Our planetary robotics group needs a four-wheeled planetary rover prototype to study how moving weight between wheels helps in loose sand and on rocks. We will build, run and repair it ourselves, in our own laboratory.

1. One rover this year, with no series to follow. Parts and outside work should stay within £12,000, without the force sensors of item 6.
2. On command, it shifts at least 50 N a wheel onto either diagonal pair, and reverses this within 5 s. The shift changes by no more than 5 N when one wheel rises 50 mm. The lightened wheels can then be moved forward.
3. It travels at 0.7 m/s on firm ground, steers at 15 degrees a second and turns on a 0.9 m radius, measured to the middle of its track.
4. It climbs a 200 mm step one wheel at a time, with the other wheels on the ground. Under its middle, 230 mm stays clear, cables included.
5. It pulls 150 N on our test bed's two ropes, which run 760 mm apart and 350 mm above the ground and end in 6 mm pins.
6. All load between each wheel pair and the chassis passes through one of our two six-axis sensors: 75 mm across, 33 mm high, 1,000 N and 100 N m, with ISO 9409-1-50-4-M6 on both faces.
7. It carries 2 kg of instruments on top. Without them it weighs at most 28 kg, and standing straight it fits 900 x 900 x 600 mm.
8. It runs from a 12 V, 7 A bench lead that parts if snagged, and for 15 minutes without it, with every drive at rated load.
9. It works indoors at 5 to 35 °C, in dry sand and broken rock.
10. Students stand beside it: one switch stops all drives, and moving parts must not trap fingers.
11. One person changes a wheel with one hand tool.

The designer's answer:

**What the weight shift asks for**

I design for 25 kg plus 2 kg of instruments: 27 x 9.81 = 265 N, or 66 N a wheel. The hard cases are:

- Whole weight on one wheel: 265 N. With a 610 mm track, the sensor above that pair sees 265 x 0.305 = 81 N m, within its 100 N m.
- Weight shift: 50 N a wheel needs 50 x 0.61 = 30.5 N m about the lengthwise axis.
- Pull: 150 N plus about 13 N of rolling drag. Its height takes 150 x 0.348 / 0.58 = 90 N off the front pair, leaving 0.7 x 42 = 29 N of grip, so each rear wheel needs (163 - 29) / 2 x 0.105 = 7.0 N m.

**Bending in the middle, rolling at the rear**

| Choice | Option | Result |
|---|---|---|
| Steering | Skid steering | Scrub at friction 0.7 needs 265 x 0.7 x 0.29 = 54 N m; the wheels give 52 at rated torque. It cannot advance the light pair. Rejected |
| | Vertical joint midway between the axles | One motor steers and also moves the light pair forward. Chosen |
| Weight shift | Geared straight to the rear pair | A rising wheel lifts the chassis, and the load is lost. Rejected |
| | Straight torsion bar | At 35 N m, 700 MPa and the same softness it is 6.3 mm thick and 840 mm long, with 290 mm between joint and axle. Rejected |
| | Two opposed flat spiral springs | They fit in a 120 mm cage over the axle. Chosen |
| Frame | Machined from solid | Long machining for one rover. Rejected on cost |
| | Laser-cut plates, tube and bar, bolted | No tooling, and each piece can be replaced. Chosen |

The wheelbase is 580 mm. At 40 degrees of steering the radius is 290 / tan 20° = 797 mm. Polyurethane buffers stop the joint at 42 degrees.

**A spring that holds force, not position**

A self-locking worm gearmotor drives the spring shaft through 20 and 60 teeth of module 1.5. Its 13 N m gives 39 N m before mesh loss, and I rate the shaft at 35. That moves 35 / 0.61 = 57 N a wheel.

Each spring is 38 x 2.3 mm strip at 130 N mm a degree, wound to 17.5 N m in the middle position. Together they give 260 N mm a degree, so 35 N m takes 135 degrees. Bending stress is 35,000 / (38 x 2.3² / 6) = 1,045 MPa, and about 1,120 with curvature, against a yield of 1,450. That leaves out fatigue: each reversal takes the strips between slack and full load, and the spring maker must state their life.

Beyond 135 degrees a dog on each arbor meets a 7075 stop. If the current limit fails, the motor gives 25 x 3 = 75 N m. The 5 mm arbor bolt then sees 75,000 / 20 / 19.6 = 191 MPa in double shear, which a 12.9 screw stands.

The same shaft is the pivot of the rear wheel pair, on 6804 bearings. The pair rolls 30 degrees each way; a 200 mm step needs asin(200 / 610) = 19.

**The steering joint**

The same type of worm motor turns this joint through a 5 mm pitch belt, 24 to 72 teeth. With free wheels in sand, at a drag of 0.3, it needs about 2 x 66 x 0.3 x 0.305 = 12 N m; the belt drive is rated at 26. Skidding two locked wheels takes 2 x 66 x 0.7 x 0.42 = 39 N m, within the 50 N m peak.

Two 6004 bearings sit 60 mm apart on a 20 mm pin. On level ground, half the weight at 290 mm gives at most 38 N m, and the weight shift adds 35 at right angles: √(38² + 35²) / 0.06 = about 860 N a bearing, which is light for a 6004.

Eight posts tie the front plate to the deck, and the weight shift bends their ends. They are 9 mm across with barely broken edges, held by class 10.9 screws at 3.3 N m. Whether this keeps the end faces closed isn't shown, and must be worked out for the posts nearest the pivot.

**Wheels on splayed legs**

Each wheel has a 42 mm planetary gearmotor: 72 rpm, of which I use 71, 4.5 N m rated, 10 peak. The gearhead's own bearings carry the wheel, so its face sits only 37 mm from the tyre's middle. Legs of 25 mm square tube splay at 45 degrees from a folded plate and a gusset, leaving the centre open. Four rubber mounts and the force sensor are the only solid path to the chassis.

| Pieces | Material | Process, and what it asks |
|---|---|---|
| Arch plates, gussets, braces, cover, tray, shelf | 5052-H32 | Laser, some folded; inner radius equals thickness |
| Frame and cage plates | 6061-T6 | Laser; bearing seats and locating edges milled |
| Legs | 6063-T6 tube | Sawn, drilled in a jig |
| Housings, hubs, posts, motor tubes | 6061-T6 | Turned |
| Rims | 6061-T6 | Spun soft in halves, then hardened to T6; the halves close round the tyre |
| Shafts, arbors, gears | 42CrMo4 | Turned, then milled or hobbed |
| Rope arms, dog stop | 7075-T6 | Laser |
| Feet, guards | PA12 | Sintered in one batch, no mould |
| Lead clamps, encoder caps | PETG | Filament printed, flat face down |
| Electronics box | ABS | Laser-cut panels, solvent-cemented; the lid is screwed on |

Motors, springs, bearings, pulleys, belt, tyres, encoders, battery and computer are bought.

**Power and slack cables**

A 12.8 V, 10 Ah battery feeds three motor boards. Six motors at rated load take 4 x 4.5 + 2 x 8 = 34 A. The bench lead charges the battery through a limiter and parts at a plug under the rear arch. A toggle opens the relay that feeds all six drives.

Wheel and sensor leads fall beside the steering joint and run to the arches in slack loops, so that they add little force across the sensors. A second bundle crosses to the rear motor and encoders.

**Assembly and letting the springs down**

1. Build the cage with both springs slack.
2. Build the rear frame, slide cage and hanger onto the shaft, and fit the cover.
3. Let the rear motor wind the springs: bolt one arbor, run the shaft 270 degrees, then bolt the other, still slack. The worm holds throughout.
4. Build the rear arch onto its sensor. Build the front arch and frame, lower the deck with the large pulley into the belt, and join the halves.
5. Fit rope arms, box, electronics and wheels.

Before a spring anchor is undone, the springs must be let down in reverse order. Steel cage covers, open only at the arbor bolts, must catch a spring freed by mistake, a need still missed. To be worked out is a sheet that stops the 35 x 4.71 / 2 = 82 J of a fully wound spring, and fits into the 9 mm between the half-wound coils and the cover above, where slack coils need room too.

**Check against the brief**

1. Cost: not costed. Bolted laser-cut plates, sintered feet and one worm motor type for both joints serve it, but all parts and outside work must be priced before release.
2. Weight shift: met going straight, 57 N, though without instruments the light wheels then keep only about 61 - 57 = 4 N. Missed at full steering lock, where one of the loaded wheels gains at most 57 - 57 x 610 / 580 x tan 20° = 35 N, and one light wheel would lose 79 N and lift. No motor cures it: 50 N there takes 50 x 79 / 35 = 113 N off a wheel carrying 66. The controller therefore eases the shift as the joint turns, so that each wheel keeps at least 4 N: with the instruments on, (66 - 4) / (1 + 610 / 580 x tan 20°) = 45 N of shift remains at full lock, and that loaded wheel gains 28 N. Is 57 - 60 x tan 5° = 52 N at 10 degrees, with the instruments on, enough? Reversal: met, 270 degrees at 60 a second = 4.5 s. Steadiness: to be tested; 50 mm is 4.7 degrees, which changes the springs' shift by 2 N, but the leaning body moves weight too. Its part must be calculated from the centre of gravity; if the two together change the shift by more than 5 N, the controller must correct the shaft as the wheel rises. At a 50 N shift, 18 degrees remain before the dog stop; at 57 N none remain in the winding direction. Advancing the light wheels: to be tested in sand.
3. Speed: met, 71 / 60 x π x 0.21 = 0.78 m/s. Steering rate: met, the motor's 30 rpm gives 180 / 3 = 60 degrees a second, of which I use 15. Radius: met, 0.80 m.
4. Step: the roll range suffices; climbing is to be tested. Clearance: missed. The structure leaves 260 mm at the centreline, but cable loops hang to about 140 and can snag. Shorter loops must be tied above 230 mm, and their reach at full travel and pull across the sensors tried.
5. Pull: to be tested for heat too; each rear motor's 7.0 N m is over its rated 4.5 but under its 10 peak. How long must a pull last, and on what ground? The motor maker must confirm that time, and loose sand seldom gives the 163 / 265 = 0.62 of grip needed. The 7 mm eyes are 760 mm apart and 348 high. At 75 N each 6 mm arm sees about 165 MPa at its outer screw hole and bends more than 20 mm.
6. Sensors: met for weight alone, at 81 N m. Missed if that one wheel also skids sideways: 265 x 0.7 x 0.35 = 65 N m can add to it and pass the 100 N m limit. The controller stops all drives once a sensor reads 90 N m, but it cannot halt a slide under way; can your sensors bear 81 + 65 = 146 N m in one? The slack cables' small forces bypass the sensors, so "all load" is missed; they must be measured over the full travel and corrected for in the readings. The rubber mounts' pull load is to be tested.
7. Instruments: 2 kg on the lid, to be tested. Mass: 24.5 kg budgeted and about 25.4 estimated with wiring, already 0.4 above the load cases; to be weighed with bellows, stop guards, cage covers and sand covers, which add to it. Size: met, 790 x 780 x 535 mm.
8. Bench lead: met only while the average draw stays below the charger's 4.5 A, of which the electronics can take 2; harder driving drains the battery. Is that enough for your runs on the lead? The plug's release is to be tested. Running time: 10 Ah / 36 A = 16.7 minutes with electronics; to be tested at that current.
9. Sand and temperature: to be tested. The 6004 and 6804 bearings must be ordered with seals on both sides, which the parts list doesn't state yet; belt and gears have none, and need covers against sand.
10. One switch: met, though it is a toggle, not a large stop button. Fingers: missed. Belt nips and gear mesh are guarded, but the open waist and the roll stops can still pinch. A bellows must close the waist and fixed guards the stops, clear of all travel. To be worked out are folds that pass the rope arms and both cable bundles at 42 degrees each way, and guards that clear the cage, which swings out to 85 mm from the middle, 21 past the cover's skirts.
11. Wheel change: met, one central screw and one hexagon key.

**Pinch points and low cables**

The model that follows still lacks these changes. The bellows, guards, covers and raised loops hold up its release.

design.py (build123d, millimetres) builds the pieces and their assembly, and ends with product, the parts list, where each made piece names the folder of its shop programs. Its other words: bodies: what moves as one, the first standing still; joins: how the copies of a body hold; joints: a tree, each at 0 in the pose drawn; holds_by: the pair that keeps a setting, or hand, or load; stops: copies that meet at the end of a range; couples: gears, screws, belts and cables; rolls: how it runs on the floor; springs: their two ends; order: each copy with the way it comes from, and how far; show: about six seconds of the product at work; along: threaded on before the wire is fixed; yearly: how many are made in a year; spec: the ratings, loads, sizes and flows of such a product; drives: what moves each axis; tools: tool points with their payload; harnesses: wires and cables with their ends, holds and runs, cut to length; tolerances: datums, sizes and fits that matter, by piece. Part 1 of 4:

FILE: design.py
"""Four-wheeled planetary rover with a central steering joint and a rear bogie that is driven through spiral springs.

x runs to the rear and z up; the steering axis is x = y = 0.
"""

import math
from collections import namedtuple

from build123d import *


# ---------------------------------------------------------------- Layout
WHEELBASE, TRACK, TYRE_D = 580, 610, 210
AXLE_X, WHEEL_Y, AXLE_Z = WHEELBASE / 2, TRACK / 2, TYRE_D / 2
STEER, STEER_RANGE = -2.5, 42  # the front half as it stands, and its travel from straight to each buffer; the controller uses 40
BOGIE_Z, BOGIE_RANGE = 435, 30
WIND_UP = 135  # of the shaft against the bogie, each way to its stop: 35 N m, with one spring slack
SHEET, PLATE, SLAB = 2.5, 4, 8  # folded sheet (bent at one thickness), front frame, rear frame
PITCH = {2.5: 0.45, 3: 0.5, 4: 0.7, 5: 0.8, 6: 1, 8: 1.25}  # ISO 261 coarse
CLEAR = {2.5: 2.9, 3: 3.4, 4: 4.5, 5: 5.3, 6: 6.6, 8: 9}  # ISO 273
SINK = 2.24  # ISO 10642 head, in thread diameters
LEAD_IN, SLIP, PRESS, PUSH = 0.5, 0.04, 0.01, 0.01  # chamfer of turned ends; under size: a sliding shaft, a bearing's M7 seat and its g6 journal
DOWEL_D, DOWEL_L = 4, 14  # ISO 2338 m6 in reamed holes
DOWEL_SLOT_W, DOWEL_SLOT_DEPTH, DOWEL_SLOT_R = DOWEL_D + 0.06, 7, 10  # for a bulkhead's second dowel, shaped as a Woodruff keyseat

# ---------------------------------------------------------------- Wheels
TYRE_W, TYRE_WALL, TYRE_BELLY_R = 96, 5, 78
SHOULDER, TREAD_EDGE, TREAD_CROWN = (92, 45), 40, 6  # radius and half width where the sidewall ends; half width of the tread, and its fall there
TREAD_PITCHES, TREAD_DEPTH, TREAD_GROOVE, TREAD_RIB, TREAD_ZIGZAG = 40, 3.5, 3.2, 18, 4
SIDE_RIBS, SIDE_RIB_H = (0.14, 0.88), 0.9  # along the sidewall, from the rim to the shoulder
RIM_T, RIM_W, RIM_BEND = 2, 84, 2.5
BEAD_SEAT_D = 101.6  # 4 inch rim
WELL_R, SEAT_R, FLANGE_R, RIM_LIP = 42, (BEAD_SEAT_D - RIM_T) / 2, 55, 2.5  # on the middle of the sheet
WEB_OFFSET = 13  # inboard of the tyre's middle
OUTER_DEPTH, INNER_DEPTH, OUTER_WELL, INNER_WELL = RIM_W / 2 + WEB_OFFSET, RIM_W / 2 - WEB_OFFSET, 22, 8
VALVE_R, VALVE_SLOT, VALVE_SLOT_DEPTH, VALVE_ANGLE = 35, 10, 4, 165
HUB_D, HUB_L, HUB_PILOT, HUB_PCD, HUB_GAP = 42, 16, 18, 32, 6
HUB_FLANGE_D, HUB_FLANGE = 58, 3
OUTPUT_D, OUTPUT_KEY, OUTPUT_KEYWAY = 12, 4, 7.8  # all six gearmotors: DIN 6885 key 4 x 4, keyway floor from the axis
GEARHEAD_D, GEARHEAD_L, WHEEL_CAN_D, WHEEL_CAN_L, TACHO_D, TACHO_L = 42, 45, 41.8, 60, 36, 15
GEARHEAD_BOSS, GEARHEAD_PCD = (25, 2.5), 35  # face of a 42 mm planetary gearhead, 4 x M4
TUBE_D, TUBE_L, TUBE_END, TUBE_NOTCH = 46, GEARHEAD_L + WHEEL_CAN_L, 3, 8  # carries the gearhead by its face; the notches take its torque
GEARHEAD_Y = WHEEL_Y - WEB_OFFSET - RIM_T - HUB_L - HUB_GAP

# ---------------------------------------------------------------- Arches (x outward from the axle; s down the leg, n out of its upper face)
ARCH_Z, ARCH_HALF, ARCH_BACK = 314, 85, -108
LEG, LEG_WALL, LEG_L, LEG_SLOPE, LEG_GAP = 25, 2, 142, 45, 3
LEG_TOP_Z = ARCH_Z - SHEET - LEG_GAP
GUSSET_BOLTS_S, APRON_S, BRACE_S, PLUG_BOLT_S, PLUG_SCREW_S = (5, 72), 85, 92, 122, 134
PLUG_SCREW_X, PLUG_L, PLUG_W = 6.5, 30, LEG - 2 * LEG_WALL - 0.5
APRON_Z, GUSSET_CROWN_Z, GUSSET_SPRING_S = 272, 260, 58
GUSSET_WINDOW = [(46, 269), (78, 269), (86, 261)]
LUG_X, LUG_S, LUG_W, LUG_RELIEF = -95, 10, 26, 3
LUG_CORNER_Y = ARCH_HALF - (SHEET + LEG_GAP) / math.tan(math.radians(LEG_SLOPE))
LUG_ROOT_Y = LUG_CORNER_Y - 6
BRACE_W, BRACE_PADS = 22, (28, 18)
BRACE_L, BRACE_RISE = math.hypot(LUG_X, BRACE_S - LUG_S), LEG - SHEET
TIE_X, TIE_Y, APRON_TIE, TIE_SPAN, TIE_SLOT, TIE_PLAY = -98, 22, (-20, 290), 12, (7, 3), 1
FOOT_Y = GEARHEAD_Y - TUBE_L
FOOT_W, FOOT_DEPTH, CLAMP_D, CLAMP_L, SADDLE = 28, 35, 54, 62, 4
PINCH_W, PINCH_Z, PINCH_YS = 20, -29, (10, 31, 52)
LEAD_CLAMP_Z, LEAD_CLAMP_X, LEAD_CLAMP_T, WHEEL_LEAD_D = 60, 7.5, 7.5, 5.8
CAP_W, CAP_TOP, CAP_L, CAP_WALL, CAP_SCREW = 42, 32, 18, 2, (6, 28)
SENSOR_X, SENSOR_D, SENSOR_PCD = 243, 75, 50  # both faces ISO 9409-1-50-4-M6
MOUNT_D, MOUNT_H, MOUNT_PITCH, SENSOR_PLATE_W = 20, 15, 94, 120
SENSOR_Z, SENSOR_H, SENSOR_SOCKET_Z = ARCH_Z + MOUNT_H + PLATE, 33, 25

# ---------------------------------------------------------------- Front frame and steering
FRAME_Z, FRAME_W = SENSOR_Z + SENSOR_H, 108
POST_D, POST_L = 9, 40
POST_EDGE = 0.1  # only broken, since the end faces carry the bogie's torque between plate and deck
DECK_Z = FRAME_Z + PLATE + POST_L
POSTS = [(x, side * y) for x, y in ((-276, 33), (-238, 47), (-166, 47), (-61, 47)) for side in (-1, 1)]
WORM_PCD, WORM_BOLT_ANGLES, WORM_PILOT, WORM_SHAFT_L = 50.8, (60, 180, 300), 22, 38
WORM_CASE_D, WORM_OFFSET, WORM_DROP, WORM_CAN_D, WORM_CAN_YS, WORM_LEAD_Y = 88, 34, 30, 58, (78, 142), 56
BELT_PITCH, BELT_TEETH, BELT_W, SMALL_TEETH, LARGE_TEETH = 5, 95, 25, 24, 72  # HTD 5M
BELT_CENTRES, BELT_TAKE_UP = 110.9, 4
PULLEY_Z, PULLEY_W, PULLEY_RIM = 379, 27, 9
NIP_GAP, NIP_GUARD_H, NIP_GUARD_FLOOR, NIP_SCREWS = 1.5, 32, 6.5, [(-72, -18), (-72, 18)]  # fills the belt's loop
JOURNAL_D, KEY_W, KEY_L, KEYSEAT_DEPTH, KEYWAY = 20, 6, 20, 3.5, 12.8  # DIN 6885 key 6 x 6
PIVOT_BEARING, BOGIE_BEARING = (20, 27, 42, 12), (20, 23.8, 32, 7)  # 6004 and 6804: bore, between the rings, outside, width
SPACER_D, SPACER_L, SLEEVE_L = 26.8, 3, 18  # the largest abutment of a 6004
ABUTMENT_D, BEARING_LIP_D, RETAINER_D, RETAINER_PCD = 23.6, 29, 54, 42  # of a 6804, and the ring that holds it in the main bulkhead
LOWER_BEARING_Z, UPPER_BEARING_Z = PULLEY_Z - SPACER_L - PIVOT_BEARING[3], PULLEY_Z + PULLEY_W + SLEEVE_L
HOUSING_D, HOUSING_PILOT, HOUSING_PCD, HOUSING_LIP_D, HOUSING_FLANGE, HOUSING_H = 66, 48, 57, 37, 6, 23
COLLAR_D, COLLAR_PCD, TOP_COLLAR_L = 46, 34, 14
PIN_FOOT_TOP = LOWER_BEARING_Z - SPACER_L
DRAWBAR_L, DRAWBAR_W, DRAWBAR_T, DRAWBAR_EYE, DRAWBAR_EYE_D = 780, 30, 6, 10, 7  # two arms across the rover, for the ropes of the test bed
DRAWBAR_X, DRAWBAR_Z, DRAWBAR_ROOT, DRAWBAR_SCREW_YS = -14, 348, 29, (37, 54)
BLOCK_T, BLOCK_BAY, BLOCK_HALF = 20, 33.5, [(DRAWBAR_X, 60), (-28, 60), (-46, 28)]  # joins the arms round the pivot, under the front plate
BLOCK_SCREWS = [(x, side * y) for x, y in ((-38, 14), (-30, 45)) for side in (-1, 1)]
TRUNK_Y, CLIP_D, CLIP_T, CLIP_EYE = -72, 14, 1.2, 15

# ---------------------------------------------------------------- Rear frame and bogie
FLOOR_Z, REAR_W, TONGUE_W, TONGUE_L = 330, 124, 48, 70  # top of the floor
MOTOR_WALL_X, MAIN_WALL_X, HANGER_X = 120, 160, 306
ROOF_Z, COVER_T, COVER_SKIRT = 486, 2, 33  # underside of the cover
COVER_XS, COVER_NOSE, COVER_RAKE = (-8, 316), (-24, 22), 8
COVER_HALF = REAR_W / 2 + COVER_T
ROOF_SCREW_Y, HANGER_SCREW_Y, SKIRT_SCREW_Z = 50, 22, 461
LEAD_HOLE, LEAD_HOLE_D, ENCODER_LEAD_D, TIE_POST = (37, 40), 9, 2.7, (44, 3)  # from the bogie axis
PIN_Z, PIN_TOP_Z = FLOOR_Z + 0.5, ROOF_Z - 1
PIN_KEY_ZS = (FLOOR_Z + 15, PULLEY_Z + PULLEY_W / 2)
PIN_FOOT_L = PIN_FOOT_TOP - FLOOR_Z
MODULE, PINION_TEETH, GEAR_TEETH, BACKLASH = 1.5, 20, 60, 0.15
GEAR_FACE, GEAR_HUB_D, GEAR_HUB_L, GEAR_BOSS, PINION_FACE, PINION_HUB_D, PINION_HUB_L = 16, 36, 6, 4, 18, 25, 10
GEAR_L, GEAR_HOLE_D, GEAR_HOLE_PCD = GEAR_HUB_L + GEAR_FACE + GEAR_BOSS, 18, 58
GEAR_X, PINION_X = MAIN_WALL_X - GEAR_L, MOTOR_WALL_X + WORM_SHAFT_L - PINION_FACE - PINION_HUB_L
PINION_Z = BOGIE_Z - MODULE * (PINION_TEETH + GEAR_TEETH) / 2
GUARD_L, GUARD_WALL, GUARD_GAP, GUARD_W, GUARD_ZS, GUARD_SCREWS = 22, 2, 2, 60, (-82, 23), [(-23, -73), (23, -73)]  # from the bogie axis
CAGE_L, CAGE_W, CAGE_SHOULDER, CROWN_R, BAR, RAIL_Z = 120, 114, 41.5, 32, 8, 414
CAGE_ROOM, STRUT_L = CAGE_L - 2 * SLAB, RAIL_Z - FRAME_Z - SLAB
CAGE_SCREW_YS, CAGE_DOWEL_YS = (-42, 0, 42), (-26, 26)
SHAFT_XS, SHAFT_COLLAR_X, SHAFT_COLLAR_L = (131, 329), MAIN_WALL_X + BOGIE_BEARING[3], 2
CIRCLIP_T, CIRCLIP_GROOVE_D, CIRCLIP_GROOVE_W = 1.2, 19, 1.3  # DIN 471 20 x 1.2
CIRCLIP_XS = (GEAR_X - CIRCLIP_GROOVE_W, HANGER_X + SLAB + 0.3)  # the tail bearing floats
# Each spring is 1075 mm of strip, clamped at both ends: 130 N mm a degree, and 1120 MPa at 35 N m against a yield of 1450.
# Its pitch grows outward, so that the coils stay apart from slack to fully wound
SPRING_W, SPRING_T, SPRING_GAP = 38, 2.3, 9
SPRING_RADII = (17.7, 22, 23.7, 25.6, 27.6, 29.7, 32, 34.4, 37, 39.8)  # of the half turns; one more ends at the tail
ARBOR_AF, ARBOR_CORNER, ARBOR_D, ARBOR_L, ARBOR_NOSE = 25, 7, 32, CAGE_ROOM / 2 - 0.1, 1
ARBOR_BOLT_D, ARBOR_BOLT_Z = 5, 47.2  # from the middle of the cage
DOG_R, DOG_T, DOG_ROOT, DOG_ANGLE = 29, 4, 3, 20  # the angle is half its width
DOG_STOP_T, DOG_STOP_R, DOG_STOP_FOOT, DOG_STOP_YS = 6, 20, (42, 15), (-35, -14, 14, 35)
ANCHOR_Y, ANCHOR_W, ANCHOR_H, ANCHOR_PITCH, SPRING_CLAMP_T = 43.5, 25, 15, 12, 6  # where a spring's tail is bolted to the cage floor
TAIL_R, SPRING_MIDDLE = BOGIE_Z - FRAME_Z - SLAB - ANCHOR_H - SPRING_T / 2, (SPRING_GAP + SPRING_W) / 2
BUFFER_D, BUFFER_BORE, BUFFER_L, STOP_L = 15, 10, 10, 24
ENCODER_D, ENCODER_H, ENCODER_EARS, ENCODER_EAR_T, ENCODER_SOCKET, ENCODER_SET_Z = 46, 8, 54, 3, 27, 11

# ---------------------------------------------------------------- Box
BOX_XS, BOX_W, BOX_H, PANEL = (-331, -57), 220, 121, 3
BOX_Z = DECK_Z + PLATE
BOX_L, BOX_BORDER, BOX_NOTCH = BOX_XS[1] - BOX_XS[0], 12, (8, 61)
BASE_L, BASE_W, WALL_H = BOX_L - BOX_NOTCH[0], BOX_W - 2 * PANEL, BOX_H - 2 * PANEL
BACK_X, CORNER_POST = BOX_XS[0] + BASE_L, 10
CORNER_POSTS = [(x, side * (BASE_W / 2 - PANEL - CORNER_POST / 2)) for x in (BOX_XS[0] + PANEL + CORNER_POST / 2, BACK_X - PANEL - CORNER_POST / 2) for side in (-1, 1)]
TOGGLE_AT, LAMP_AT, BUTTONS_AT = (-208, 451), (-185, 451), [(-185, 461), (-185, 441)]  # x, z
TOGGLE_PIVOT, TOGGLE_TILT, TOGGLE_PLATE_T = 8, 12, 0.5
GROMMET, TETHER_GROMMET = (15, 20, 25), (8, 12, 16)  # bore, hole, flange
TETHER_D, TIE_BAR_W, TIE_BAR_NOTCH, TIE_BAR_Z = 7, 8, 3.5, 456  # the bundles are tied under the bar and the tether on it
TIE_BAR_X = BACK_X - PANEL - TIE_BAR_NOTCH - TIE_BAR_W / 2
TETHER_X, BREAKAWAY_Z = LEG / 2 + SHEET + TETHER_D / 2 + 0.1, 255  # behind the rear apron
GROMMETS_AT, TETHER_AT = [(side * 62, TIE_BAR_Z - 6) for side in (-1, 1)], (-85, TIE_BAR_Z + PANEL + TETHER_D / 2)  # y, z
TRAY_XS, TRAY_W = (-326, -80), 186
TRAY_Z = BOX_Z + PANEL + PLATE
TRAY_SCREWS = [(x, y) for x in (-214, -100) for y in (-30, 30)]
BOARD_L, BOARD_W, BOARD_T, BOARD_INSET, BOARD_LIFT = 72, 84, 1.6, 4, 5
POWER_BOARD_AT, MOTOR_BOARDS_AT = (-194, 49), [(-118, -38), (-194, -38), (-118, 49)]  # front wheels, rear wheels, chassis joints
BATTERY_X, BATTERY, PAD_T = -278, (70, 160, 56), 6
STANDOFF_AF, STANDOFF_L = 7, 60
STANDOFFS = [(BATTERY_X + side * (BATTERY[0] / 2 + 4.7), y) for side in (-1, 1) for y in (-68, 68)] + [(BATTERY_X, side * (BATTERY[1] / 2 + 4.2)) for side in (-1, 1)]
SHELF_Z, SHELF = TRAY_Z + STANDOFF_L + PLATE, (94, 182)  # top of the shelf
COMPUTER_AT, COMPUTER, COMPUTER_HOLES = (BATTERY_X, -30), (85, 56), [(x, y) for x in (-39, 19) for y in (-24.5, 24.5)]  # Raspberry Pi: 58 x 49
USB_YS, USB_ZS, HEADER_AT = (-19, -1), (5.5, 14), (-29, 24.5)
INCLINOMETER_AT, MODULE_L, MODULE_EARS, MODULE_EAR_T = (BATTERY_X - 12, 24), 22, 36, 3
CHARGER_AT, CHARGER, CHARGER_EARS = (BATTERY_X, 63), (56, 30, 20), 63
COMPASS_X = -30  # under the front arch, from its axle: 145 from the battery, 170 from its leads and 160 or more from every motor

FRONT = Rot(0, 0, STEER)
UP, DOWN, AHEAD, BEHIND, LEFT, RIGHT = (0, 0, 1), (0, 0, -1), (-1, 0, 0), (1, 0, 0), (0, -1, 0), (0, 1, 0)
STANDING, HANGING = (Align.CENTER, Align.CENTER, Align.MIN), (Align.CENTER, Align.CENTER, Align.MAX)


def polar(radius, angle):
    return radius * math.cos(math.radians(angle)), radius * math.sin(math.radians(angle))


def bolt_circle(diameter, angles=(45, 135, 225, 315), x=0):
    return [(x + polar(diameter / 2, a)[0], polar(diameter / 2, a)[1]) for a in angles]


def at_height(points, z):
    return [(*p, z) for p in points]


def facing(point, way):
    """The place at point whose z axis points that way."""
    return Plane(point, z_dir=way).location


def on_leg(s, n=0):
    """y and z of the point s down the leg and n out of its upper face."""
    c, d = polar(1, LEG_SLOPE)
    return ARCH_HALF + s * c + n * d, LEG_TOP_Z - s * d + n * c


def both_sides(half):
    """An outline from its right half."""
    return half + [(-x, y) for x, y in reversed(half)]


# ---------------------------------------------------------------- Drilled holes, in each piece's own coordinates
Drilling = namedtuple("Drilling", "spots along d depth thread thread_depth sink reamed", defaults=(0, 0, 0, ""))


def plain(spots, along, size, depth):
    return Drilling(spots, along, CLEAR[size], depth)


def sunk(spots, along, size, depth):
    return Drilling(spots, along, CLEAR[size], depth, sink=round(SINK * size, 2))


def tapped_through(spots, along, size, depth):
    return Drilling(spots, along, round(size - PITCH[size] + 0.01, 1), depth, size, depth)


def tapped_blind(spots, along, size, depth):
    return tapped_through(spots, along, size, depth)._replace(depth=depth + 3 * PITCH[size])


def dowelled(spots, along, how):
    """A dowel's hole, "through" a plate or "blind" in its edge."""
    return Drilling(spots, along, DOWEL_D, SLAB, reamed=how)


MOUNTS = [(x * MOUNT_PITCH / 2, y * MOUNT_PITCH / 2) for x in (-1, 1) for y in (-1, 1)]
BOARD_HOLES = [(x * (BOARD_L / 2 - BOARD_INSET), y * (BOARD_W / 2 - BOARD_INSET)) for x in (-1, 1) for y in (-1, 1)]
BOARD_SCREWS = [(x + u, y + v) for x, y in (POWER_BOARD_AT, *MOTOR_BOARDS_AT) for u, v in BOARD_HOLES]
COMPUTER_SCREWS = [(COMPUTER_AT[0] + u, COMPUTER_AT[1] + v) for u, v in COMPUTER_HOLES]
MODULE_SCREWS = [(INCLINOMETER_AT[0], INCLINOMETER_AT[1] + side * MODULE_EARS / 2) for side in (-1, 1)] + [(CHARGER_AT[0] + side * CHARGER_EARS / 2, CHARGER_AT[1]) for side in (-1, 1)]
COMPASS_SCREWS = [(COMPASS_X, side * MODULE_EARS / 2) for side in (-1, 1)]
RIM_SCREWS = bolt_circle(HUB_PCD, (60, 180, 300))
FOOT_SCREWS, COLLAR_SCREWS = bolt_circle(COLLAR_PCD, (60, 180, 300)), bolt_circle(COLLAR_PCD, (0, 120, 240))
DRAWBAR_SCREWS = [(side * y, FRAME_Z - BLOCK_T / 2 - DRAWBAR_Z) for side in (1, -1) for y in DRAWBAR_SCREW_YS]
ENCODER_SCREWS = bolt_circle(ENCODER_EARS, (0, 180))
WALL_SCREW_YS, WALL_DOWEL_YS = (-50, -18, 18, 50), (-36, 36)  # a bulkhead takes its first dowel in a hole and its second in a slot
DOWEL_SLOT_AT = (WALL_DOWEL_YS[1], FLOOR_Z - BOGIE_Z + DOWEL_SLOT_DEPTH - DOWEL_SLOT_R)  # the centre of its arc
WALL_SCREWS, WALL_DOWELS = ([(x + SLAB / 2, y) for x in (MOTOR_WALL_X, MAIN_WALL_X) for y in ys] for ys in (WALL_SCREW_YS, WALL_DOWEL_YS))
RETAINER_SCREWS = bolt_circle(RETAINER_PCD, (90, 210, 330))
ROOF_SCREWS = [(x + SLAB / 2, side * y) for x, y in ((MOTOR_WALL_X, ROOF_SCREW_Y), (MAIN_WALL_X, ROOF_SCREW_Y), (HANGER_X, HANGER_SCREW_Y)) for side in (-1, 1)] + COLLAR_SCREWS
SKIRT_SCREW_XS = (MAIN_WALL_X + SLAB / 2, HANGER_X + SLAB / 2)
ANCHORS = [(side * SPRING_MIDDLE, side * ANCHOR_Y) for side in (-1, 1)]
ANCHOR_HOLES = [(0, side * ANCHOR_PITCH / 2) for side in (-1, 1)]
ANCHOR_SCREWS = [(x, y + v) for x, y in ANCHORS for _, v in ANCHOR_HOLES]
CAGE_FLOOR_Y = FRAME_Z + SLAB / 2 - BOGIE_Z
RAIL_Y, RAIL_SCREW_XS = (CAGE_W - BAR) / 2, (-(CAGE_L - SLAB) / 2, 0, (CAGE_L - SLAB) / 2)
BUFFER = Vector(RAIL_Y - 2, RAIL_Z + BAR + BUFFER_D / 2 - BOGIE_Z).rotate(Axis.Z, BOGIE_RANGE)  # where a rail arrives at full roll
BUFFERS = [(side * BUFFER.X, BUFFER.Y) for side in (-1, 1)]
STEER_BUFFER = Vector(DRAWBAR_X + DRAWBAR_T + BUFFER_D / 2, sum(DRAWBAR_SCREW_YS) / 2).rotate(Axis.Z, -STEER_RANGE)  # where a drawbar's root arrives at full lock
STEER_BUFFERS = [(STEER_BUFFER.X, side * STEER_BUFFER.Y) for side in (1, -1)]
BOGIE_MOTOR_BOLTS = [(y, PINION_Z - BOGIE_Z + z) for z, y in bolt_circle(WORM_PCD, WORM_BOLT_ANGLES)]

HOUSING_HOLES = plain(at_height(bolt_circle(HOUSING_PCD), 0), UP, 4, PLATE)
WALL_FOOT_HOLES = [tapped_blind([(y, FLOOR_Z - BOGIE_Z, SLAB / 2) for y in WALL_SCREW_YS], RIGHT, 4, 10),
                   dowelled([(WALL_DOWEL_YS[0], FLOOR_Z - BOGIE_Z, SLAB / 2)], RIGHT, "blind")]
WALL_TOP_HOLES = tapped_blind([(side * ROOF_SCREW_Y, ROOF_Z - BOGIE_Z, SLAB / 2) for side in (-1, 1)], LEFT, 4, 10)
WALL_SIDE_HOLES = [tapped_blind([(side * REAR_W / 2, SKIRT_SCREW_Z - BOGIE_Z, SLAB / 2)], (-side, 0, 0), 4, 10) for side in (-1, 1)]
HOLES = {
    "leg": [plain([(LEG / 2, s, -LEG / 2) for s in (*GUSSET_BOLTS_S, PLUG_BOLT_S)], AHEAD, 5, LEG), plain([(0, BRACE_S, 0)], DOWN, 5, LEG),
            Drilling([(side * PLUG_SCREW_X, s, 0) for side in (-1, 1) for s in (PLUG_BOLT_S, PLUG_SCREW_S)], DOWN, 3.8, 2 * LEG_WALL),
            Drilling([(0, PLUG_SCREW_S, -LEG)], UP, 3.8, 2 * LEG_WALL)],
    "hub": [tapped_through(at_height(RIM_SCREWS, 0), UP, 4, HUB_L)],
    "arch plate": [tapped_through(at_height(COMPASS_SCREWS, 0), DOWN, 3, SHEET)],
    "motor tube": [plain(at_height(bolt_circle(GEARHEAD_PCD), TUBE_END), DOWN, 4, TUBE_END)],
    "front plate": [HOUSING_HOLES, sunk(at_height(BLOCK_SCREWS, PLATE), DOWN, 4, PLATE), sunk(at_height(POSTS, 0), UP, 4, PLATE)],
    "deck": [HOUSING_HOLES, sunk(at_height(POSTS, PLATE), DOWN, 4, PLATE), tapped_through(at_height(TRAY_SCREWS + NIP_SCREWS, PLATE), DOWN, 4, PLATE)],
    "lower housing": [tapped_through(at_height(bolt_circle(HOUSING_PCD), HOUSING_FLANGE), DOWN, 4, HOUSING_FLANGE)],
    "upper housing": [tapped_blind(at_height(bolt_circle(HOUSING_PCD), 0), UP, 4, 10), tapped_blind(at_height(ENCODER_SCREWS, HOUSING_H), DOWN, 3, 7)],
    "pin foot": [tapped_blind(at_height(FOOT_SCREWS, 0), UP, 5, 10)],
    "drawbar": [plain(at_height(DRAWBAR_SCREWS[:2], DRAWBAR_T), DOWN, 5, DRAWBAR_T), tapped_through([(CLIP_EYE - TRUNK_Y, 0, DRAWBAR_T)], DOWN, 4, DRAWBAR_T)],
    "drawbar block": [tapped_blind(at_height(BLOCK_SCREWS, BLOCK_T), DOWN, 4, 10), tapped_blind([(DRAWBAR_X, y, BLOCK_T / 2) for y, _ in DRAWBAR_SCREWS], AHEAD, 5, 7.5)],
    "top collar": [tapped_through(at_height(COLLAR_SCREWS, TOP_COLLAR_L), DOWN, 4, TOP_COLLAR_L)],
    "pivot pin": [tapped_blind([(0, 0, 0)], UP, 8, 20)],
    "post": [tapped_blind([(0, 0, 0)], UP, 4, 10), tapped_blind([(0, 0, POST_L)], DOWN, 4, 10)],
    "anchor block": [plain(at_height(ANCHOR_HOLES, ANCHOR_H), DOWN, 5, ANCHOR_H)],
    "spring clamp": [tapped_through(at_height(ANCHOR_HOLES, SPRING_CLAMP_T), DOWN, 5, SPRING_CLAMP_T)],
    "arbor": [Drilling([(0, -ARBOR_AF / 2, ARBOR_BOLT_Z)], RIGHT, ARBOR_BOLT_D + 0.1, ARBOR_AF)],
    "spring shaft": [Drilling([(0, -JOURNAL_D / 2, side * ARBOR_BOLT_Z) for side in (-1, 1)], RIGHT, ARBOR_BOLT_D + 0.1, JOURNAL_D)],
    "dog stop": [tapped_blind([(y, FRAME_Z + SLAB - BOGIE_Z, DOG_STOP_T / 2) for y in DOG_STOP_YS], RIGHT, 4, 10)],
    "bearing retainer": [sunk(at_height(RETAINER_SCREWS, 0), UP, 3, SHEET)],
    "gear": [Drilling(at_height(bolt_circle(GEAR_HOLE_PCD, range(30, 360, 60)), GEAR_HUB_L + GEAR_FACE), DOWN, GEAR_HOLE_D, GEAR_FACE)],
    "floor": [sunk(at_height(WALL_SCREWS, 0), UP, 4, SLAB), sunk(at_height(FOOT_SCREWS, 0), UP, 5, SLAB), sunk([(0, 0, 0)], UP, 8, SLAB),
              sunk(at_height(STEER_BUFFERS, 0), UP, 6, SLAB), dowelled(at_height(WALL_DOWELS, 0), UP, "through")],
    "motor bulkhead": [*WALL_FOOT_HOLES, WALL_TOP_HOLES, sunk([(*TIE_POST, SLAB)], DOWN, 4, SLAB)],
    "main bulkhead": [*WALL_FOOT_HOLES, WALL_TOP_HOLES, *WALL_SIDE_HOLES, sunk(at_height(BUFFERS, 0), UP, 6, SLAB), tapped_through(at_height(GUARD_SCREWS, 0), UP, 4, SLAB),
                      tapped_through(at_height(RETAINER_SCREWS, 0), UP, 3, SLAB)],
    "stop pin": [tapped_blind([(0, 0, 0)], UP, 6, 10)],
    "hanger": [tapped_blind([(side * HANGER_SCREW_Y, ROOF_Z - BOGIE_Z, SLAB / 2) for side in (-1, 1)], LEFT, 4, 10), *WALL_SIDE_HOLES,
               tapped_through(at_height(ENCODER_SCREWS, SLAB), DOWN, 3, SLAB)],
    "cage wall": [sunk([(y, CAGE_FLOOR_Y, 0) for y in CAGE_SCREW_YS], UP, 4, SLAB), dowelled([(y, CAGE_FLOOR_Y, 0) for y in CAGE_DOWEL_YS], UP, "through"),
                  tapped_blind([(side * RAIL_Y, RAIL_Z - BOGIE_Z, SLAB / 2) for side in (-1, 1)], LEFT, 3, 10), tapped_through(at_height(ENCODER_SCREWS, 0), UP, 3, SLAB)],
    "cage floor": [*[tapped_blind([(side * CAGE_ROOM / 2, y, SLAB / 2) for y in CAGE_SCREW_YS], (-side, 0, 0), 4, 10) for side in (-1, 1)],
                   *[dowelled([(side * CAGE_ROOM / 2, y, SLAB / 2) for y in CAGE_DOWEL_YS], (-side, 0, 0), "blind") for side in (-1, 1)],
                   plain(at_height(ANCHOR_SCREWS, 0), UP, 5, SLAB), sunk([(0, y, 0) for y in DOG_STOP_YS], UP, 4, SLAB),
                   plain(at_height(bolt_circle(SENSOR_PCD), SLAB), DOWN, 6, SLAB), plain([(0, side * RAIL_Y, 0) for side in (-1, 1)], UP, 3, SLAB)],
    "cage rail": [sunk([(x, 0, BAR) for x in RAIL_SCREW_XS], DOWN, 3, BAR)],
    "cage strut": [tapped_blind([(0, 0, 0)], UP, 3, 10), tapped_blind([(0, 0, STRUT_L)], DOWN, 3, 10)],
    "corner post": [tapped_blind([(0, 0, WALL_H)], DOWN, 3, 11)],
    "lid": [sunk(at_height(CORNER_POSTS, PANEL), DOWN, 3, PANEL)],
    "tray": [tapped_through(at_height(BOARD_SCREWS, PLATE), DOWN, 3, PLATE)],
    "shelf": [tapped_through(at_height(COMPUTER_SCREWS, PLATE), DOWN, 2.5, PLATE), tapped_through(at_height(MODULE_SCREWS, PLATE), DOWN, 3, PLATE)],
}


def drill(piece):
    """Cuts a piece's drilled, tapped and countersunk holes in the part that is being built."""
    for hole in HOLES[piece]:
        with Locations(*[facing(spot, hole.along) for spot in hole.spots]):
            Cylinder(hole.d / 2, hole.depth, align=STANDING, mode=Mode.SUBTRACT)
            if hole.thread:
                Cylinder(hole.thread / 2, hole.thread_depth, align=STANDING, mode=Mode.SUBTRACT)
            if hole.sink:
                Cone(hole.sink / 2, hole.d / 2, (hole.sink - hole.d) / 2, align=STANDING, mode=Mode.SUBTRACT)


def bent_strip(points, thickness, radius):
    """The section of a sheet whose middle follows points, with that inner radius at each bend."""
    with BuildSketch() as strip:
        with BuildLine():
            FilletPolyline(*points, radius=radius + thickness / 2)
        trace(line_width=thickness)
    return strip.sketch


def turned(outline):
    """The half section of a turned piece from its (radius, z) corners."""
    with BuildSketch(Plane.XZ) as section:
        Polygon(*outline, align=None)
    return section.sketch


def stepped(steps, edge=LEAD_IN, inside=False):
    """(radius, z) corners along a row of (diameter, from, to) steps, with a lead-in at both ends."""
    corners = [(d / 2, z) for d, start, end in steps for z in (start, end)]
    (r0, z0), (r1, z1), lead = corners[0], corners[-1], edge if inside else -edge
    return [(r0 + lead, z0), (r0, z0 + edge), *corners[1:-1], (r1, z1 - edge), (r1 + lead, z1)]


def turned_blank(piece, edge=LEAD_IN):
    """Revolves a piece's outside and bore in the part that is being built."""
    outside, bore = TURNED[piece]
    core = stepped(bore, edge, inside=True) if bore else [(0, outside[0][1]), (0, outside[-1][2])]
    revolve(turned(stepped(outside, edge) + core[::-1]), Axis.Z)


def keyway(width, floor):
    """Cuts a keyway toward +x through the part that is being built."""
    Box(floor, width, 200, align=(Align.MIN, Align.CENTER, Align.CENTER), mode=Mode.SUBTRACT)


# ---------------------------------------------------------------- Turned pieces: (diameter, from, to) of the outside and of the bore
PIN_COLLAR_Z = UPPER_BEARING_Z + PIVOT_BEARING[3] - PIN_Z
LOWER_SEAT_Z, UPPER_SEAT_Z = LOWER_BEARING_Z - FRAME_Z - PLATE, UPPER_BEARING_Z - BOX_Z
TURNED = {
    "hub": ([(HUB_D, 0, HUB_L - HUB_FLANGE), (HUB_FLANGE_D, HUB_L - HUB_FLANGE, HUB_L), (HUB_PILOT - 0.1, HUB_L, HUB_L + 2 * RIM_T)], [(OUTPUT_D, 0, HUB_L + 2 * RIM_T)]),
    "motor tube": ([(TUBE_D, -TUBE_L, TUBE_END)], [(GEARHEAD_D + 0.3, -TUBE_L, 0), (GEARHEAD_BOSS[0] + 0.1, 0, TUBE_END)]),
    "post": ([(POST_D, 0, POST_L)], None),
    "stop pin": ([(BUFFER_D, 0, STOP_L - BUFFER_L), (BUFFER_BORE - 0.1, STOP_L - BUFFER_L, STOP_L)], None),
    "spacer": ([(SPACER_D, 0, SPACER_L)], [(JOURNAL_D + 0.1, 0, SPACER_L)]),
    "sleeve": ([(SPACER_D, 0, SLEEVE_L)], [(JOURNAL_D + 0.1, 0, SLEEVE_L)]),
    "lower housing": ([(HOUSING_PILOT - 0.2, LOWER_SEAT_Z, 0), (HOUSING_D, 0, HOUSING_FLANGE), (HOUSING_PILOT, HOUSING_FLANGE, HOUSING_FLANGE + 2)],
                      [(PIVOT_BEARING[2] - PRESS, LOWER_SEAT_Z, LOWER_SEAT_Z + PIVOT_BEARING[3]), (HOUSING_LIP_D, LOWER_SEAT_Z + PIVOT_BEARING[3], HOUSING_FLANGE + 2)]),
    "upper housing": ([(HOUSING_PILOT - 0.2, 1 - PLATE, 0), (HOUSING_D, 0, HOUSING_H)], [(HOUSING_LIP_D, 1 - PLATE, UPPER_SEAT_Z), (PIVOT_BEARING[2] - PRESS, UPPER_SEAT_Z, HOUSING_H)]),
    "pin foot": ([(COLLAR_D, 0, PIN_FOOT_L)], [(JOURNAL_D, 0, PIN_FOOT_L)]),
    "top collar": ([(COLLAR_D, 0, TOP_COLLAR_L)], [(JOURNAL_D, 0, TOP_COLLAR_L)]),
    "pivot pin": ([(JOURNAL_D - SLIP, 0, PIN_FOOT_TOP - PIN_Z), (JOURNAL_D, PIN_FOOT_TOP - PIN_Z + 1, PIN_COLLAR_Z), (SPACER_D, PIN_COLLAR_Z, PIN_COLLAR_Z + 2),
                   (JOURNAL_D - SLIP, PIN_COLLAR_Z + 2, PIN_TOP_Z - PIN_Z)], None),
    "spring shaft": ([(d, start - SENSOR_X, end - SENSOR_X) for d, start, end in (
        (JOURNAL_D - PUSH, SHAFT_XS[0], SHAFT_COLLAR_X), (ABUTMENT_D, SHAFT_COLLAR_X, SHAFT_COLLAR_X + SHAFT_COLLAR_L), (JOURNAL_D - PUSH, SHAFT_COLLAR_X + SHAFT_COLLAR_L, SHAFT_XS[1]))], None),
    "arbor": ([(2 * DOG_R, 0, DOG_T), (ARBOR_D, DOG_T, ARBOR_L - ARBOR_NOSE), (ABUTMENT_D, ARBOR_L - ARBOR_NOSE, ARBOR_L)], [(JOURNAL_D + SLIP, 0, ARBOR_L)]),
    "gear": ([(GEAR_HUB_D, 0, GEAR_HUB_L), (MODULE * (GEAR_TEETH + 2), GEAR_HUB_L, GEAR_L - GEAR_BOSS), (ABUTMENT_D, GEAR_L - GEAR_BOSS, GEAR_L)], [(JOURNAL_D, 0, GEAR_L)]),
    "pinion": ([(PINION_HUB_D, 0, PINION_HUB_L), (MODULE * (PINION_TEETH + 2), PINION_HUB_L, PINION_HUB_L + PINION_FACE)], [(OUTPUT_D, 0, PINION_HUB_L + PINION_FACE)]),
}


# ================================================================ Wheels
def rim_line(depth, well):
    """The middle of a rim half's sheet: web, well, bead seat, flange and lip."""
    flange = depth - 3
    return [(HUB_PILOT / 2, RIM_T / 2), (WELL_R, RIM_T / 2), (WELL_R, well), (SEAT_R, well + SEAT_R - WELL_R), (SEAT_R, flange), (FLANGE_R, flange), (FLANGE_R + RIM_LIP, flange + RIM_LIP)]


def rim_half(depth, well):
    with BuildPart() as rim:
        revolve(Plane.XZ * bent_strip(rim_line(depth, well), RIM_T, RIM_BEND), Axis.Z)
        with Locations(*RIM_SCREWS):
            Hole(CLEAR[4] / 2)
        with BuildSketch():  # way for the valve
            SlotCenterPoint((WELL_R, 0), (VALVE_R, 0), VALVE_SLOT)
        extrude(amount=VALVE_SLOT_DEPTH, mode=Mode.SUBTRACT)
    return rim.part


def make_outer_rim():
    return rim_half(OUTER_DEPTH, OUTER_WELL)


def make_inner_rim():
    return rim_half(INNER_DEPTH, INNER_WELL)


def make_hub():
    with BuildPart() as hub:
        turned_blank("hub")
        keyway(OUTPUT_KEY, OUTPUT_KEYWAY)
        drill("hub")
    return hub.part


# ================================================================ Arches
LEG_PLACE = Pos(0, ARCH_HALF, LEG_TOP_Z) * Rot(-LEG_SLOPE, 0, 0)
APRON_BEND_X = LEG / 2 - SHEET
GUSSET_BOLTS = both_sides([on_leg(s, -LEG / 2) for s in GUSSET_BOLTS_S])
BRACE_LINE = [(x, z - SHEET / 2) for x, z in ((-BRACE_W / 2, 0), (BRACE_PADS[0], 0), (BRACE_L - BRACE_PADS[1], BRACE_RISE), (BRACE_L + BRACE_W / 2, BRACE_RISE))]


def make_leg():
    with BuildPart() as leg:
        with BuildSketch(Plane.XZ.offset(-LEG_L)):
            with Locations((0, -LEG / 2)):
                Rectangle(LEG, LEG)
                Rectangle(LEG - 2 * LEG_WALL, LEG - 2 * LEG_WALL, mode=Mode.SUBTRACT)
        extrude(amount=LEG_L + 2 * LEG)
        split(bisect_by=Plane.XY.rotated((LEG_SLOPE, 0, 0)), keep=Keep.BOTTOM)
        drill("leg")
    return leg.part


def arch_top():
    """The flat top of the arch plate, between its bends."""
    with BuildSketch() as top:
        with Locations((ARCH_BACK, 0)):
            Rectangle(APRON_BEND_X - ARCH_BACK, 2 * LUG_ROOT_Y, align=(Align.MIN, Align.CENTER))
        with Locations((APRON_BEND_X, 0)):
            Rectangle(APRON_BEND_X - LUG_X - LUG_W / 2 - LUG_RELIEF, 2 * ARCH_HALF, align=(Align.MAX, Align.CENTER))
        with Locations((SENSOR_X - AXLE_X, 0)), Locations(*MOUNTS):
            Circle(CLEAR[5] / 2, mode=Mode.SUBTRACT)
        with Locations((TIE_X, -TIE_Y), (TIE_X, 0), (TIE_X, TIE_Y)), GridLocations(0, TIE_SPAN, 1, 2):
            SlotOverall(*TIE_SLOT, mode=Mode.SUBTRACT)
    return top.sketch


def arch_apron():
    """The apron below its bend, in y and z."""
    with BuildSketch() as apron:
        inner = sum(on_leg(0, -LEG)) - APRON_Z
        Polygon(*both_sides([(inner, APRON_Z), on_leg(APRON_S, -LEG), on_leg(APRON_S), (ARCH_HALF, ARCH_Z - 2 * SHEET)]), align=None)
        fillet(apron.vertices().filter_by_position(Axis.Y, 0, APRON_Z + 1), 4)
        with Locations(*GUSSET_BOLTS):
            Circle(CLEAR[5] / 2, mode=Mode.SUBTRACT)
        with Locations(APRON_TIE), GridLocations(TIE_SPAN, 0, 2, 1):
            SlotOverall(*TIE_SLOT, rotation=90, mode=Mode.SUBTRACT)
    return apron.sketch


def make_arch_plate():
    """Top, apron and two brace lugs, folded from one sheet; the origin lies on its top over the axle."""
    drop = Pos(0, 0, -ARCH_Z)
    with BuildPart() as plate:
        corner = LUG_CORNER_Y - SHEET / 2 * math.tan(math.radians(LEG_SLOPE / 2))
        lug = bent_strip([(LUG_ROOT_Y, ARCH_Z - SHEET / 2), (corner, ARCH_Z - SHEET / 2), on_leg(LUG_S, -SHEET / 2)], SHEET, SHEET)
        extrude(drop * (Plane.YZ.offset(LUG_X) * lug), amount=LUG_W / 2, both=True)
        with Locations(drop * LEG_PLACE * Pos(LUG_X, LUG_S)):
            Cylinder(LUG_W / 2, SHEET, align=HANGING)
            Hole(CLEAR[5] / 2, SHEET)
        mirror(about=Plane.XZ)
        extrude(arch_top(), amount=SHEET, dir=DOWN)
        with BuildSketch(Plane.XZ):
            with Locations((APRON_BEND_X, -2 * SHEET)):
                Circle(2 * SHEET)
                Circle(SHEET, mode=Mode.SUBTRACT)
                Rectangle(2 * SHEET, 2 * SHEET, align=Align.MIN, mode=Mode.INTERSECT)
        extrude(amount=ARCH_HALF, both=True)
        extrude(drop * (Plane.YZ.offset(LEG / 2) * arch_apron()), amount=SHEET, dir=BEHIND)
        drill("arch plate")
    return plate.part


def make_gusset():
    with BuildPart() as gusset:
        with BuildSketch(Pos(0, -ARCH_Z)) as outline:
            with BuildLine():
                edge = Polyline(*both_sides([on_leg(GUSSET_SPRING_S, -LEG), on_leg(APRON_S, -LEG + 1), on_leg(APRON_S), on_leg(0)]))
                ThreePointArc(edge @ 1, (0, GUSSET_CROWN_Z), edge @ 0)
            make_face()
            fillet(outline.vertices(), 4)
            with BuildSketch(mode=Mode.SUBTRACT) as windows:
                Polygon(*GUSSET_WINDOW, align=None)
                fillet(windows.vertices(), 1.3)
                mirror(about=Plane.YZ)
            with Locations(*GUSSET_BOLTS):
                Circle(CLEAR[5] / 2, mode=Mode.SUBTRACT)
        extrude(amount=SHEET)
    return gusset.part


def make_brace():
    """Joggled from the underside of the leg up to the lug."""
    with BuildPart() as brace:
        extrude(Plane.XZ * bent_strip([(0, -SHEET / 2), *BRACE_LINE[1:3], (BRACE_L, BRACE_RISE - SHEET / 2)], SHEET, SHEET), amount=BRACE_W / 2, both=True)
        with Locations((0, 0, 0), (BRACE_L, 0, BRACE_RISE)):
            Cylinder(BRACE_W / 2, SHEET, align=HANGING)
            Hole(CLEAR[5] / 2)
    return brace.part


def make_foot():
    """Plugs into the leg, and clamps and keys the motor tube; the origin lies on the axle in its inner face."""
    shift = Pos(0, -FOOT_Y, -AXLE_Z)
    with BuildPart() as foot:
        with BuildSketch(shift * Plane.YZ.location):
            outer = FOOT_Y + FOOT_DEPTH
            heel = on_leg(LEG_L)[1] - (on_leg(LEG_L)[0] - FOOT_Y)
            Polygon((FOOT_Y, AXLE_Z), (outer, AXLE_Z), (outer, sum(on_leg(0)) - outer), on_leg(LEG_L), (FOOT_Y, heel), align=None)
        extrude(amount=FOOT_W / 2, both=True)
        chamfer(foot.edges().filter_by(Axis.X, reverse=True).filter_by_position(Axis.Y, FOOT_DEPTH * 0.7, FOOT_DEPTH + 1), 1)
        with BuildSketch(Plane.XZ):  # clamp sleeve
            Circle(CLAMP_D / 2)
            RectangleRounded(PINCH_W, 4.5 - PINCH_Z, 1, align=(Align.CENTER, Align.MAX))
        extrude(amount=-CLAMP_L)
        with BuildSketch(Plane.XZ):
            Circle(TUBE_D / 2)
        extrude(amount=-CLAMP_L, mode=Mode.SUBTRACT)
        chamfer(foot.edges().filter_by(GeomType.CIRCLE).filter_by(lambda e: abs(e.radius - TUBE_D / 2) < 0.01).sort_by(Axis.Y)[-1], 0.8)
        with BuildSketch(Plane.XZ):  # keys
            Rectangle(TUBE_D + 2, TUBE_NOTCH - 0.4)
            Circle(GEARHEAD_D / 2 + 0.2, mode=Mode.SUBTRACT)
        extrude(amount=-TUBE_NOTCH)
        Box(2, 3 * CLAMP_L, CLAMP_D, align=HANGING, mode=Mode.SUBTRACT)  # slit
        with BuildSketch(Plane.YZ.offset(-PINCH_W / 2)):  # nut traps
            with Locations(*[(y, PINCH_Z) for y in PINCH_YS]):
                RegularPolygon(2.9, 6, major_radius=False)
        extrude(amount=3, mode=Mode.SUBTRACT)
        with Locations(*[facing((0, y, PINCH_Z), BEHIND) for y in PINCH_YS]):
            Hole(CLEAR[3] / 2)
        with BuildSketch(shift * LEG_PLACE * Pos(0, LEG_L, -LEG / 2) * Rot(90, 0, 0)) as plug:
            RectangleRounded(PLUG_W, PLUG_W, 1.5)
        extrude(amount=PLUG_L)
        chamfer(foot.faces().sort_by(Axis((0, 0, 0), plug.sketch.face().normal_at()))[-1].edges(), 1)
        with Locations(shift * LEG_PLACE):
            with Locations((0, LEG_L + 3, -LEG - 0.1)):  # saddle under the leg
                Box(FOOT_W, 17, SADDLE - 0.1, align=(Align.CENTER, Align.MAX, Align.MAX))
            with Locations(facing((0, PLUG_BOLT_S, -LEG / 2), BEHIND)):
                Hole(CLEAR[5] / 2)
            with Locations((-PLUG_SCREW_X, PLUG_SCREW_S, 0), (PLUG_SCREW_X, PLUG_SCREW_S, 0), (0, PLUG_SCREW_S, -LEG)):
                Hole(1.4, 11)
            with Locations((0, PLUG_SCREW_S, -LEG - SADDLE)):
                Hole(1.9, SADDLE)
        with Locations(*[facing((side * LEAD_CLAMP_X, 0, LEAD_CLAMP_Z), LEFT) for side in (-1, 1)], *[facing((side * FOOT_W / 2, *CAP_SCREW), BEHIND) for side in (-1, 1)]):
            Hole(1.15, 9)
    return foot.part


def make_motor_tube():
    """z = 0 is the seat of the gearhead's face."""
    with BuildPart() as tube:
        turned_blank("motor tube")
        with Locations((0, 0, -TUBE_L)):
            Box(2 * TUBE_D, TUBE_NOTCH, TUBE_NOTCH, align=STANDING, mode=Mode.SUBTRACT)
        drill("motor tube")
    return tube.part

def make_encoder_cap():
    """U-shaped cover of the wheel encoder, with two ears that straddle the foot; it lies on its closed face, y up."""
    with BuildPart() as cap:
        with BuildSketch() as outline:
            Circle(CAP_W / 2)
            Rectangle(CAP_W, CAP_TOP, align=(Align.CENTER, Align.MIN))
        extrude(amount=CAP_L)
        chamfer(cap.edges().group_by(Axis.Z)[0], 0.5)
        with BuildSketch(Plane.XY.offset(CAP_WALL)):
            offset(outline.sketch, -CAP_WALL)
        extrude(amount=CAP_L, mode=Mode.SUBTRACT)
        ear = (CAP_W - FOOT_W) / 2
        with Locations(*[(side * (CAP_W - ear) / 2, CAP_SCREW[1], 1) for side in (-1, 1)]):
            Box(ear, 2 * (CAP_TOP - CAP_SCREW[1]), CAP_L + CAP_SCREW[0] + 3, align=STANDING)
        with Locations(facing((0, CAP_SCREW[1], CAP_L + CAP_SCREW[0]), BEHIND)):
            Hole(1.6)
        with Locations((0, CAP_TOP, 2 * CAP_WALL)):  # way for the plug
            Box(16, 4 * CAP_WALL, CAP_L, align=STANDING, mode=Mode.SUBTRACT)
    return cap.part


def make_lead_clamp():
    with BuildPart() as clamp:
        with BuildSketch():
            SlotCenterToCenter(2 * LEAD_CLAMP_X, 10)
            with GridLocations(2 * LEAD_CLAMP_X, 0, 2, 1):
                Circle(1.6, mode=Mode.SUBTRACT)
        extrude(amount=LEAD_CLAMP_T)
        with BuildSketch(Plane.XZ):
            SlotOverall(2 * WHEEL_LEAD_D, WHEEL_LEAD_D, rotation=90)
        extrude(amount=10, both=True, mode=Mode.SUBTRACT)
    return clamp.part


def make_sensor_plate():
    with BuildPart() as plate:
        with BuildSketch():
            RectangleRounded(SENSOR_PLATE_W, SENSOR_PLATE_W, 12)
            with Locations(*MOUNTS):
                Circle(CLEAR[5] / 2, mode=Mode.SUBTRACT)
            with Locations(*bolt_circle(SENSOR_PCD)):
                Circle(CLEAR[6] / 2, mode=Mode.SUBTRACT)
        extrude(amount=PLATE)
    return plate.part


# ================================================================ Front frame and steering joint
def frame_outline():
    """What the front plate and the deck share: the outline and the seat of a bearing housing."""
    with BuildSketch() as outline:
        SlotCenterPoint((-SENSOR_X / 2, 0), (0, 0), FRAME_W)
        Circle(HOUSING_PILOT / 2, mode=Mode.SUBTRACT)
    return outline.sketch


def make_front_plate():
    with BuildPart() as plate:
        with BuildSketch():
            add(frame_outline())
            with Locations(*bolt_circle(SENSOR_PCD, x=-SENSOR_X)):
                Circle(CLEAR[6] / 2, mode=Mode.SUBTRACT)
            with Locations((-BELT_CENTRES, 0)):  # the motor slides to tighten the belt
                SlotCenterToCenter(BELT_TAKE_UP, WORM_PILOT + 0.4, mode=Mode.SUBTRACT)
                with Locations(*bolt_circle(WORM_PCD, WORM_BOLT_ANGLES)):
                    SlotCenterToCenter(BELT_TAKE_UP, CLEAR[6], mode=Mode.SUBTRACT)
        extrude(amount=PLATE)
        drill("front plate")
    return plate.part


def make_deck():
    with BuildPart() as deck:
        extrude(frame_outline(), amount=PLATE)
        drill("deck")
    return deck.part


def make_post():
    with BuildPart() as post:
        turned_blank("post", POST_EDGE)
        drill("post")
    return post.part


def make_lower_housing():
    with BuildPart() as housing:
        turned_blank("lower housing")
        drill("lower housing")
    return housing.part


def make_upper_housing():
    with BuildPart() as housing:
        turned_blank("upper housing")
        drill("upper housing")
    return housing.part


def keyseats(heights):
    """Seats for parallel keys on the +x side of a journal."""
    with BuildSketch(Plane.YZ.offset(JOURNAL_D / 2 - KEYSEAT_DEPTH)) as seats:
        with Locations(*[(0, z) for z in heights]):
            SlotOverall(KEY_L, KEY_W, rotation=90)
    return seats.sketch


def make_pivot_pin():
    with BuildPart() as pin:
        turned_blank("pivot pin")
        extrude(keyseats([z - PIN_Z for z in PIN_KEY_ZS]), amount=KEY_W, mode=Mode.SUBTRACT)
        drill("pivot pin")
    return pin.part


def make_spacer():
    with BuildPart() as spacer:
        turned_blank("spacer")
    return spacer.part


def make_sleeve():
    with BuildPart() as sleeve:
        turned_blank("sleeve")
    return sleeve.part


def make_pin_foot():
    with BuildPart() as foot:
        turned_blank("pin foot")
        keyway(KEY_W, KEYWAY)
        drill("pin foot")
    return foot.part


def make_top_collar():
    with BuildPart() as collar:
        turned_blank("top collar")
        drill("top collar")
    return collar.part


def make_drawbar():
    """One arm; x = 0 is the middle of the rover."""
    with BuildPart() as bar:
        with BuildSketch():
            with Locations((DRAWBAR_ROOT, 0)):
                RectangleRounded(DRAWBAR_L / 2 - DRAWBAR_ROOT, DRAWBAR_W, 3, align=(Align.MIN, Align.CENTER))
            with Locations((DRAWBAR_L / 2 - DRAWBAR_EYE, 0)):
                Circle(DRAWBAR_EYE_D / 2, mode=Mode.SUBTRACT)
        extrude(amount=DRAWBAR_T)
        drill("drawbar")
    return bar.part


def make_drawbar_block():
    with BuildPart() as block:
        with BuildSketch():
            Polygon(*[(x, -y) for x, y in reversed(BLOCK_HALF)], *BLOCK_HALF, align=None)
            Circle(BLOCK_BAY, mode=Mode.SUBTRACT)
        extrude(amount=BLOCK_T)
        drill("drawbar block")
    return block.part


def pitch_radius(teeth):
    return teeth * BELT_PITCH / (2 * math.pi)


BELT_LAND, BELT_BACK, BELT_TOOTH = 0.57, 1.17, [(0.6, 1.9), (1.3, 1.2), (1.5, 0)]
LARGE_R, SMALL_R, SMALL_FLANGE = pitch_radius(LARGE_TEETH), pitch_radius(SMALL_TEETH), 2
BELT_WRAP = 90 + math.degrees(math.asin((LARGE_R - SMALL_R) / BELT_CENTRES))  # of the large pulley, to each side


def make_nip_guard():
    """Hangs under the deck inside the belt, and closes the four nips where the belt runs onto its pulleys."""
    inside = BELT_LAND + BELT_TOOTH[0][1] + NIP_GAP
    (x0, y0), (x1, y1) = polar(LARGE_R - inside, BELT_WRAP), polar(SMALL_R - inside, BELT_WRAP)
    with BuildPart() as guard:
        with BuildSketch() as outline:
            Polygon((x0, y0), (x1 - BELT_CENTRES, y1), (x1 - BELT_CENTRES, -y1), (x0, -y0), align=None)
            Circle(LARGE_R - BELT_LAND + NIP_GAP, mode=Mode.SUBTRACT)
            with Locations((-BELT_CENTRES, 0)):
                SlotCenterToCenter(BELT_TAKE_UP, 2 * (SMALL_R + SMALL_FLANGE) + NIP_GAP, mode=Mode.SUBTRACT)
            fillet(outline.vertices().filter_by(lambda v: abs(v.Y) > 1), 1)
        extrude(amount=NIP_GUARD_H, dir=DOWN)
        with Locations(*[facing((*p, -NIP_GUARD_H), DOWN) for p in NIP_SCREWS]):
            CounterBoreHole(CLEAR[4] / 2, 6, NIP_GUARD_H - NIP_GUARD_FLOOR)
    return guard.part


# ================================================================ Rear frame and bogie (upright plates: origin on the bogie axis, y up)
def make_floor():
    with BuildPart() as floor:
        with BuildSketch() as outline:
            half = [(0, -TONGUE_W / 2), (TONGUE_L, -TONGUE_W / 2), (MOTOR_WALL_X - 14, -REAR_W / 2), (MAIN_WALL_X + SLAB + 2, -REAR_W / 2)]
            Polygon(*half, *[(x, -y) for x, y in reversed(half)], align=None)
            fillet(outline.vertices().filter_by_position(Axis.X, 1, MOTOR_WALL_X), 12)
            Circle(TONGUE_W / 2)
            with Locations((STEER_BUFFER.X, 0)):  # lugs for the steering's buffers
                SlotCenterToCenter(2 * STEER_BUFFER.Y, 24, rotation=90)
            fillet(outline.vertices().filter_by(lambda v: 1 < v.X < STEER_BUFFER.X + 13 and abs(v.Y) < TONGUE_W / 2 + 1), 6)
        extrude(amount=SLAB)
        drill("floor")
    return floor.part


def bulkhead_outline(lower):
    """A plate that fills the cover's width, from the right half of its lower edge."""
    with BuildSketch() as outline:
        Polygon(*both_sides([*lower, (REAR_W / 2, ROOF_Z - BOGIE_Z)]), align=None)
        chamfer(outline.vertices().group_by(Axis.Y)[-1], COVER_T + 0.5)
        with Locations(LEAD_HOLE):
            Circle(LEAD_HOLE_D / 2, mode=Mode.SUBTRACT)
    return outline.sketch


def bearing_seat(place):
    """Bores the seat of a bogie bearing, with a lip behind it, in the part that is being built."""
    _, _, outside, width = BOGIE_BEARING
    with Locations(place):
        CounterBoreHole(BEARING_LIP_D / 2, (outside - PRESS) / 2, width)
        Cone(outside / 2 - 0.3, outside / 2 + 0.3, 0.6, align=HANGING, mode=Mode.SUBTRACT)


def dowel_slot():
    """Cuts the slot in the foot edge of the bulkhead that is being built: its dowel keeps the plate square to the shaft, and is free along the edge."""
    with Locations((*DOWEL_SLOT_AT, SLAB / 2)):
        Cylinder(DOWEL_SLOT_R, DOWEL_SLOT_W, mode=Mode.SUBTRACT)


def crown_tangent(point, turn):
    """Where a line from point touches the round crown of a plate."""
    return polar(CROWN_R, math.degrees(math.atan2(point[1], point[0]) + turn * math.acos(CROWN_R / math.hypot(*point))))


def make_motor_bulkhead():
    with BuildPart() as wall:
        extrude(bulkhead_outline([(REAR_W / 2, FLOOR_Z - BOGIE_Z)]), amount=SLAB)
        with Locations(facing((0, PINION_Z - BOGIE_Z, 0), DOWN)):
            CounterSinkHole(WORM_PILOT / 2, WORM_PILOT / 2 + 0.3, counter_sink_angle=90)
        with Locations(*BOGIE_MOTOR_BOLTS):
            Hole(CLEAR[6] / 2)
        dowel_slot()
        drill("motor bulkhead")
    return wall.part


def make_main_bulkhead():
    with BuildPart() as wall:
        extrude(bulkhead_outline([(REAR_W / 2, FLOOR_Z - BOGIE_Z)]), amount=SLAB)
        bearing_seat(facing((0, 0, 0), DOWN))
        dowel_slot()
        drill("main bulkhead")
    return wall.part


def make_bearing_retainer():
    """Holds the main bulkhead's bearing on its lip, so that this bearing takes the rear axle's thrust both ways."""
    with BuildPart() as retainer:
        with BuildSketch() as outline:
            RegularPolygon(RETAINER_D / 2, 6, major_radius=False)
            fillet(outline.vertices(), 12)
        extrude(amount=SHEET)
        Hole(BEARING_LIP_D / 2)
        drill("bearing retainer")
    return retainer.part
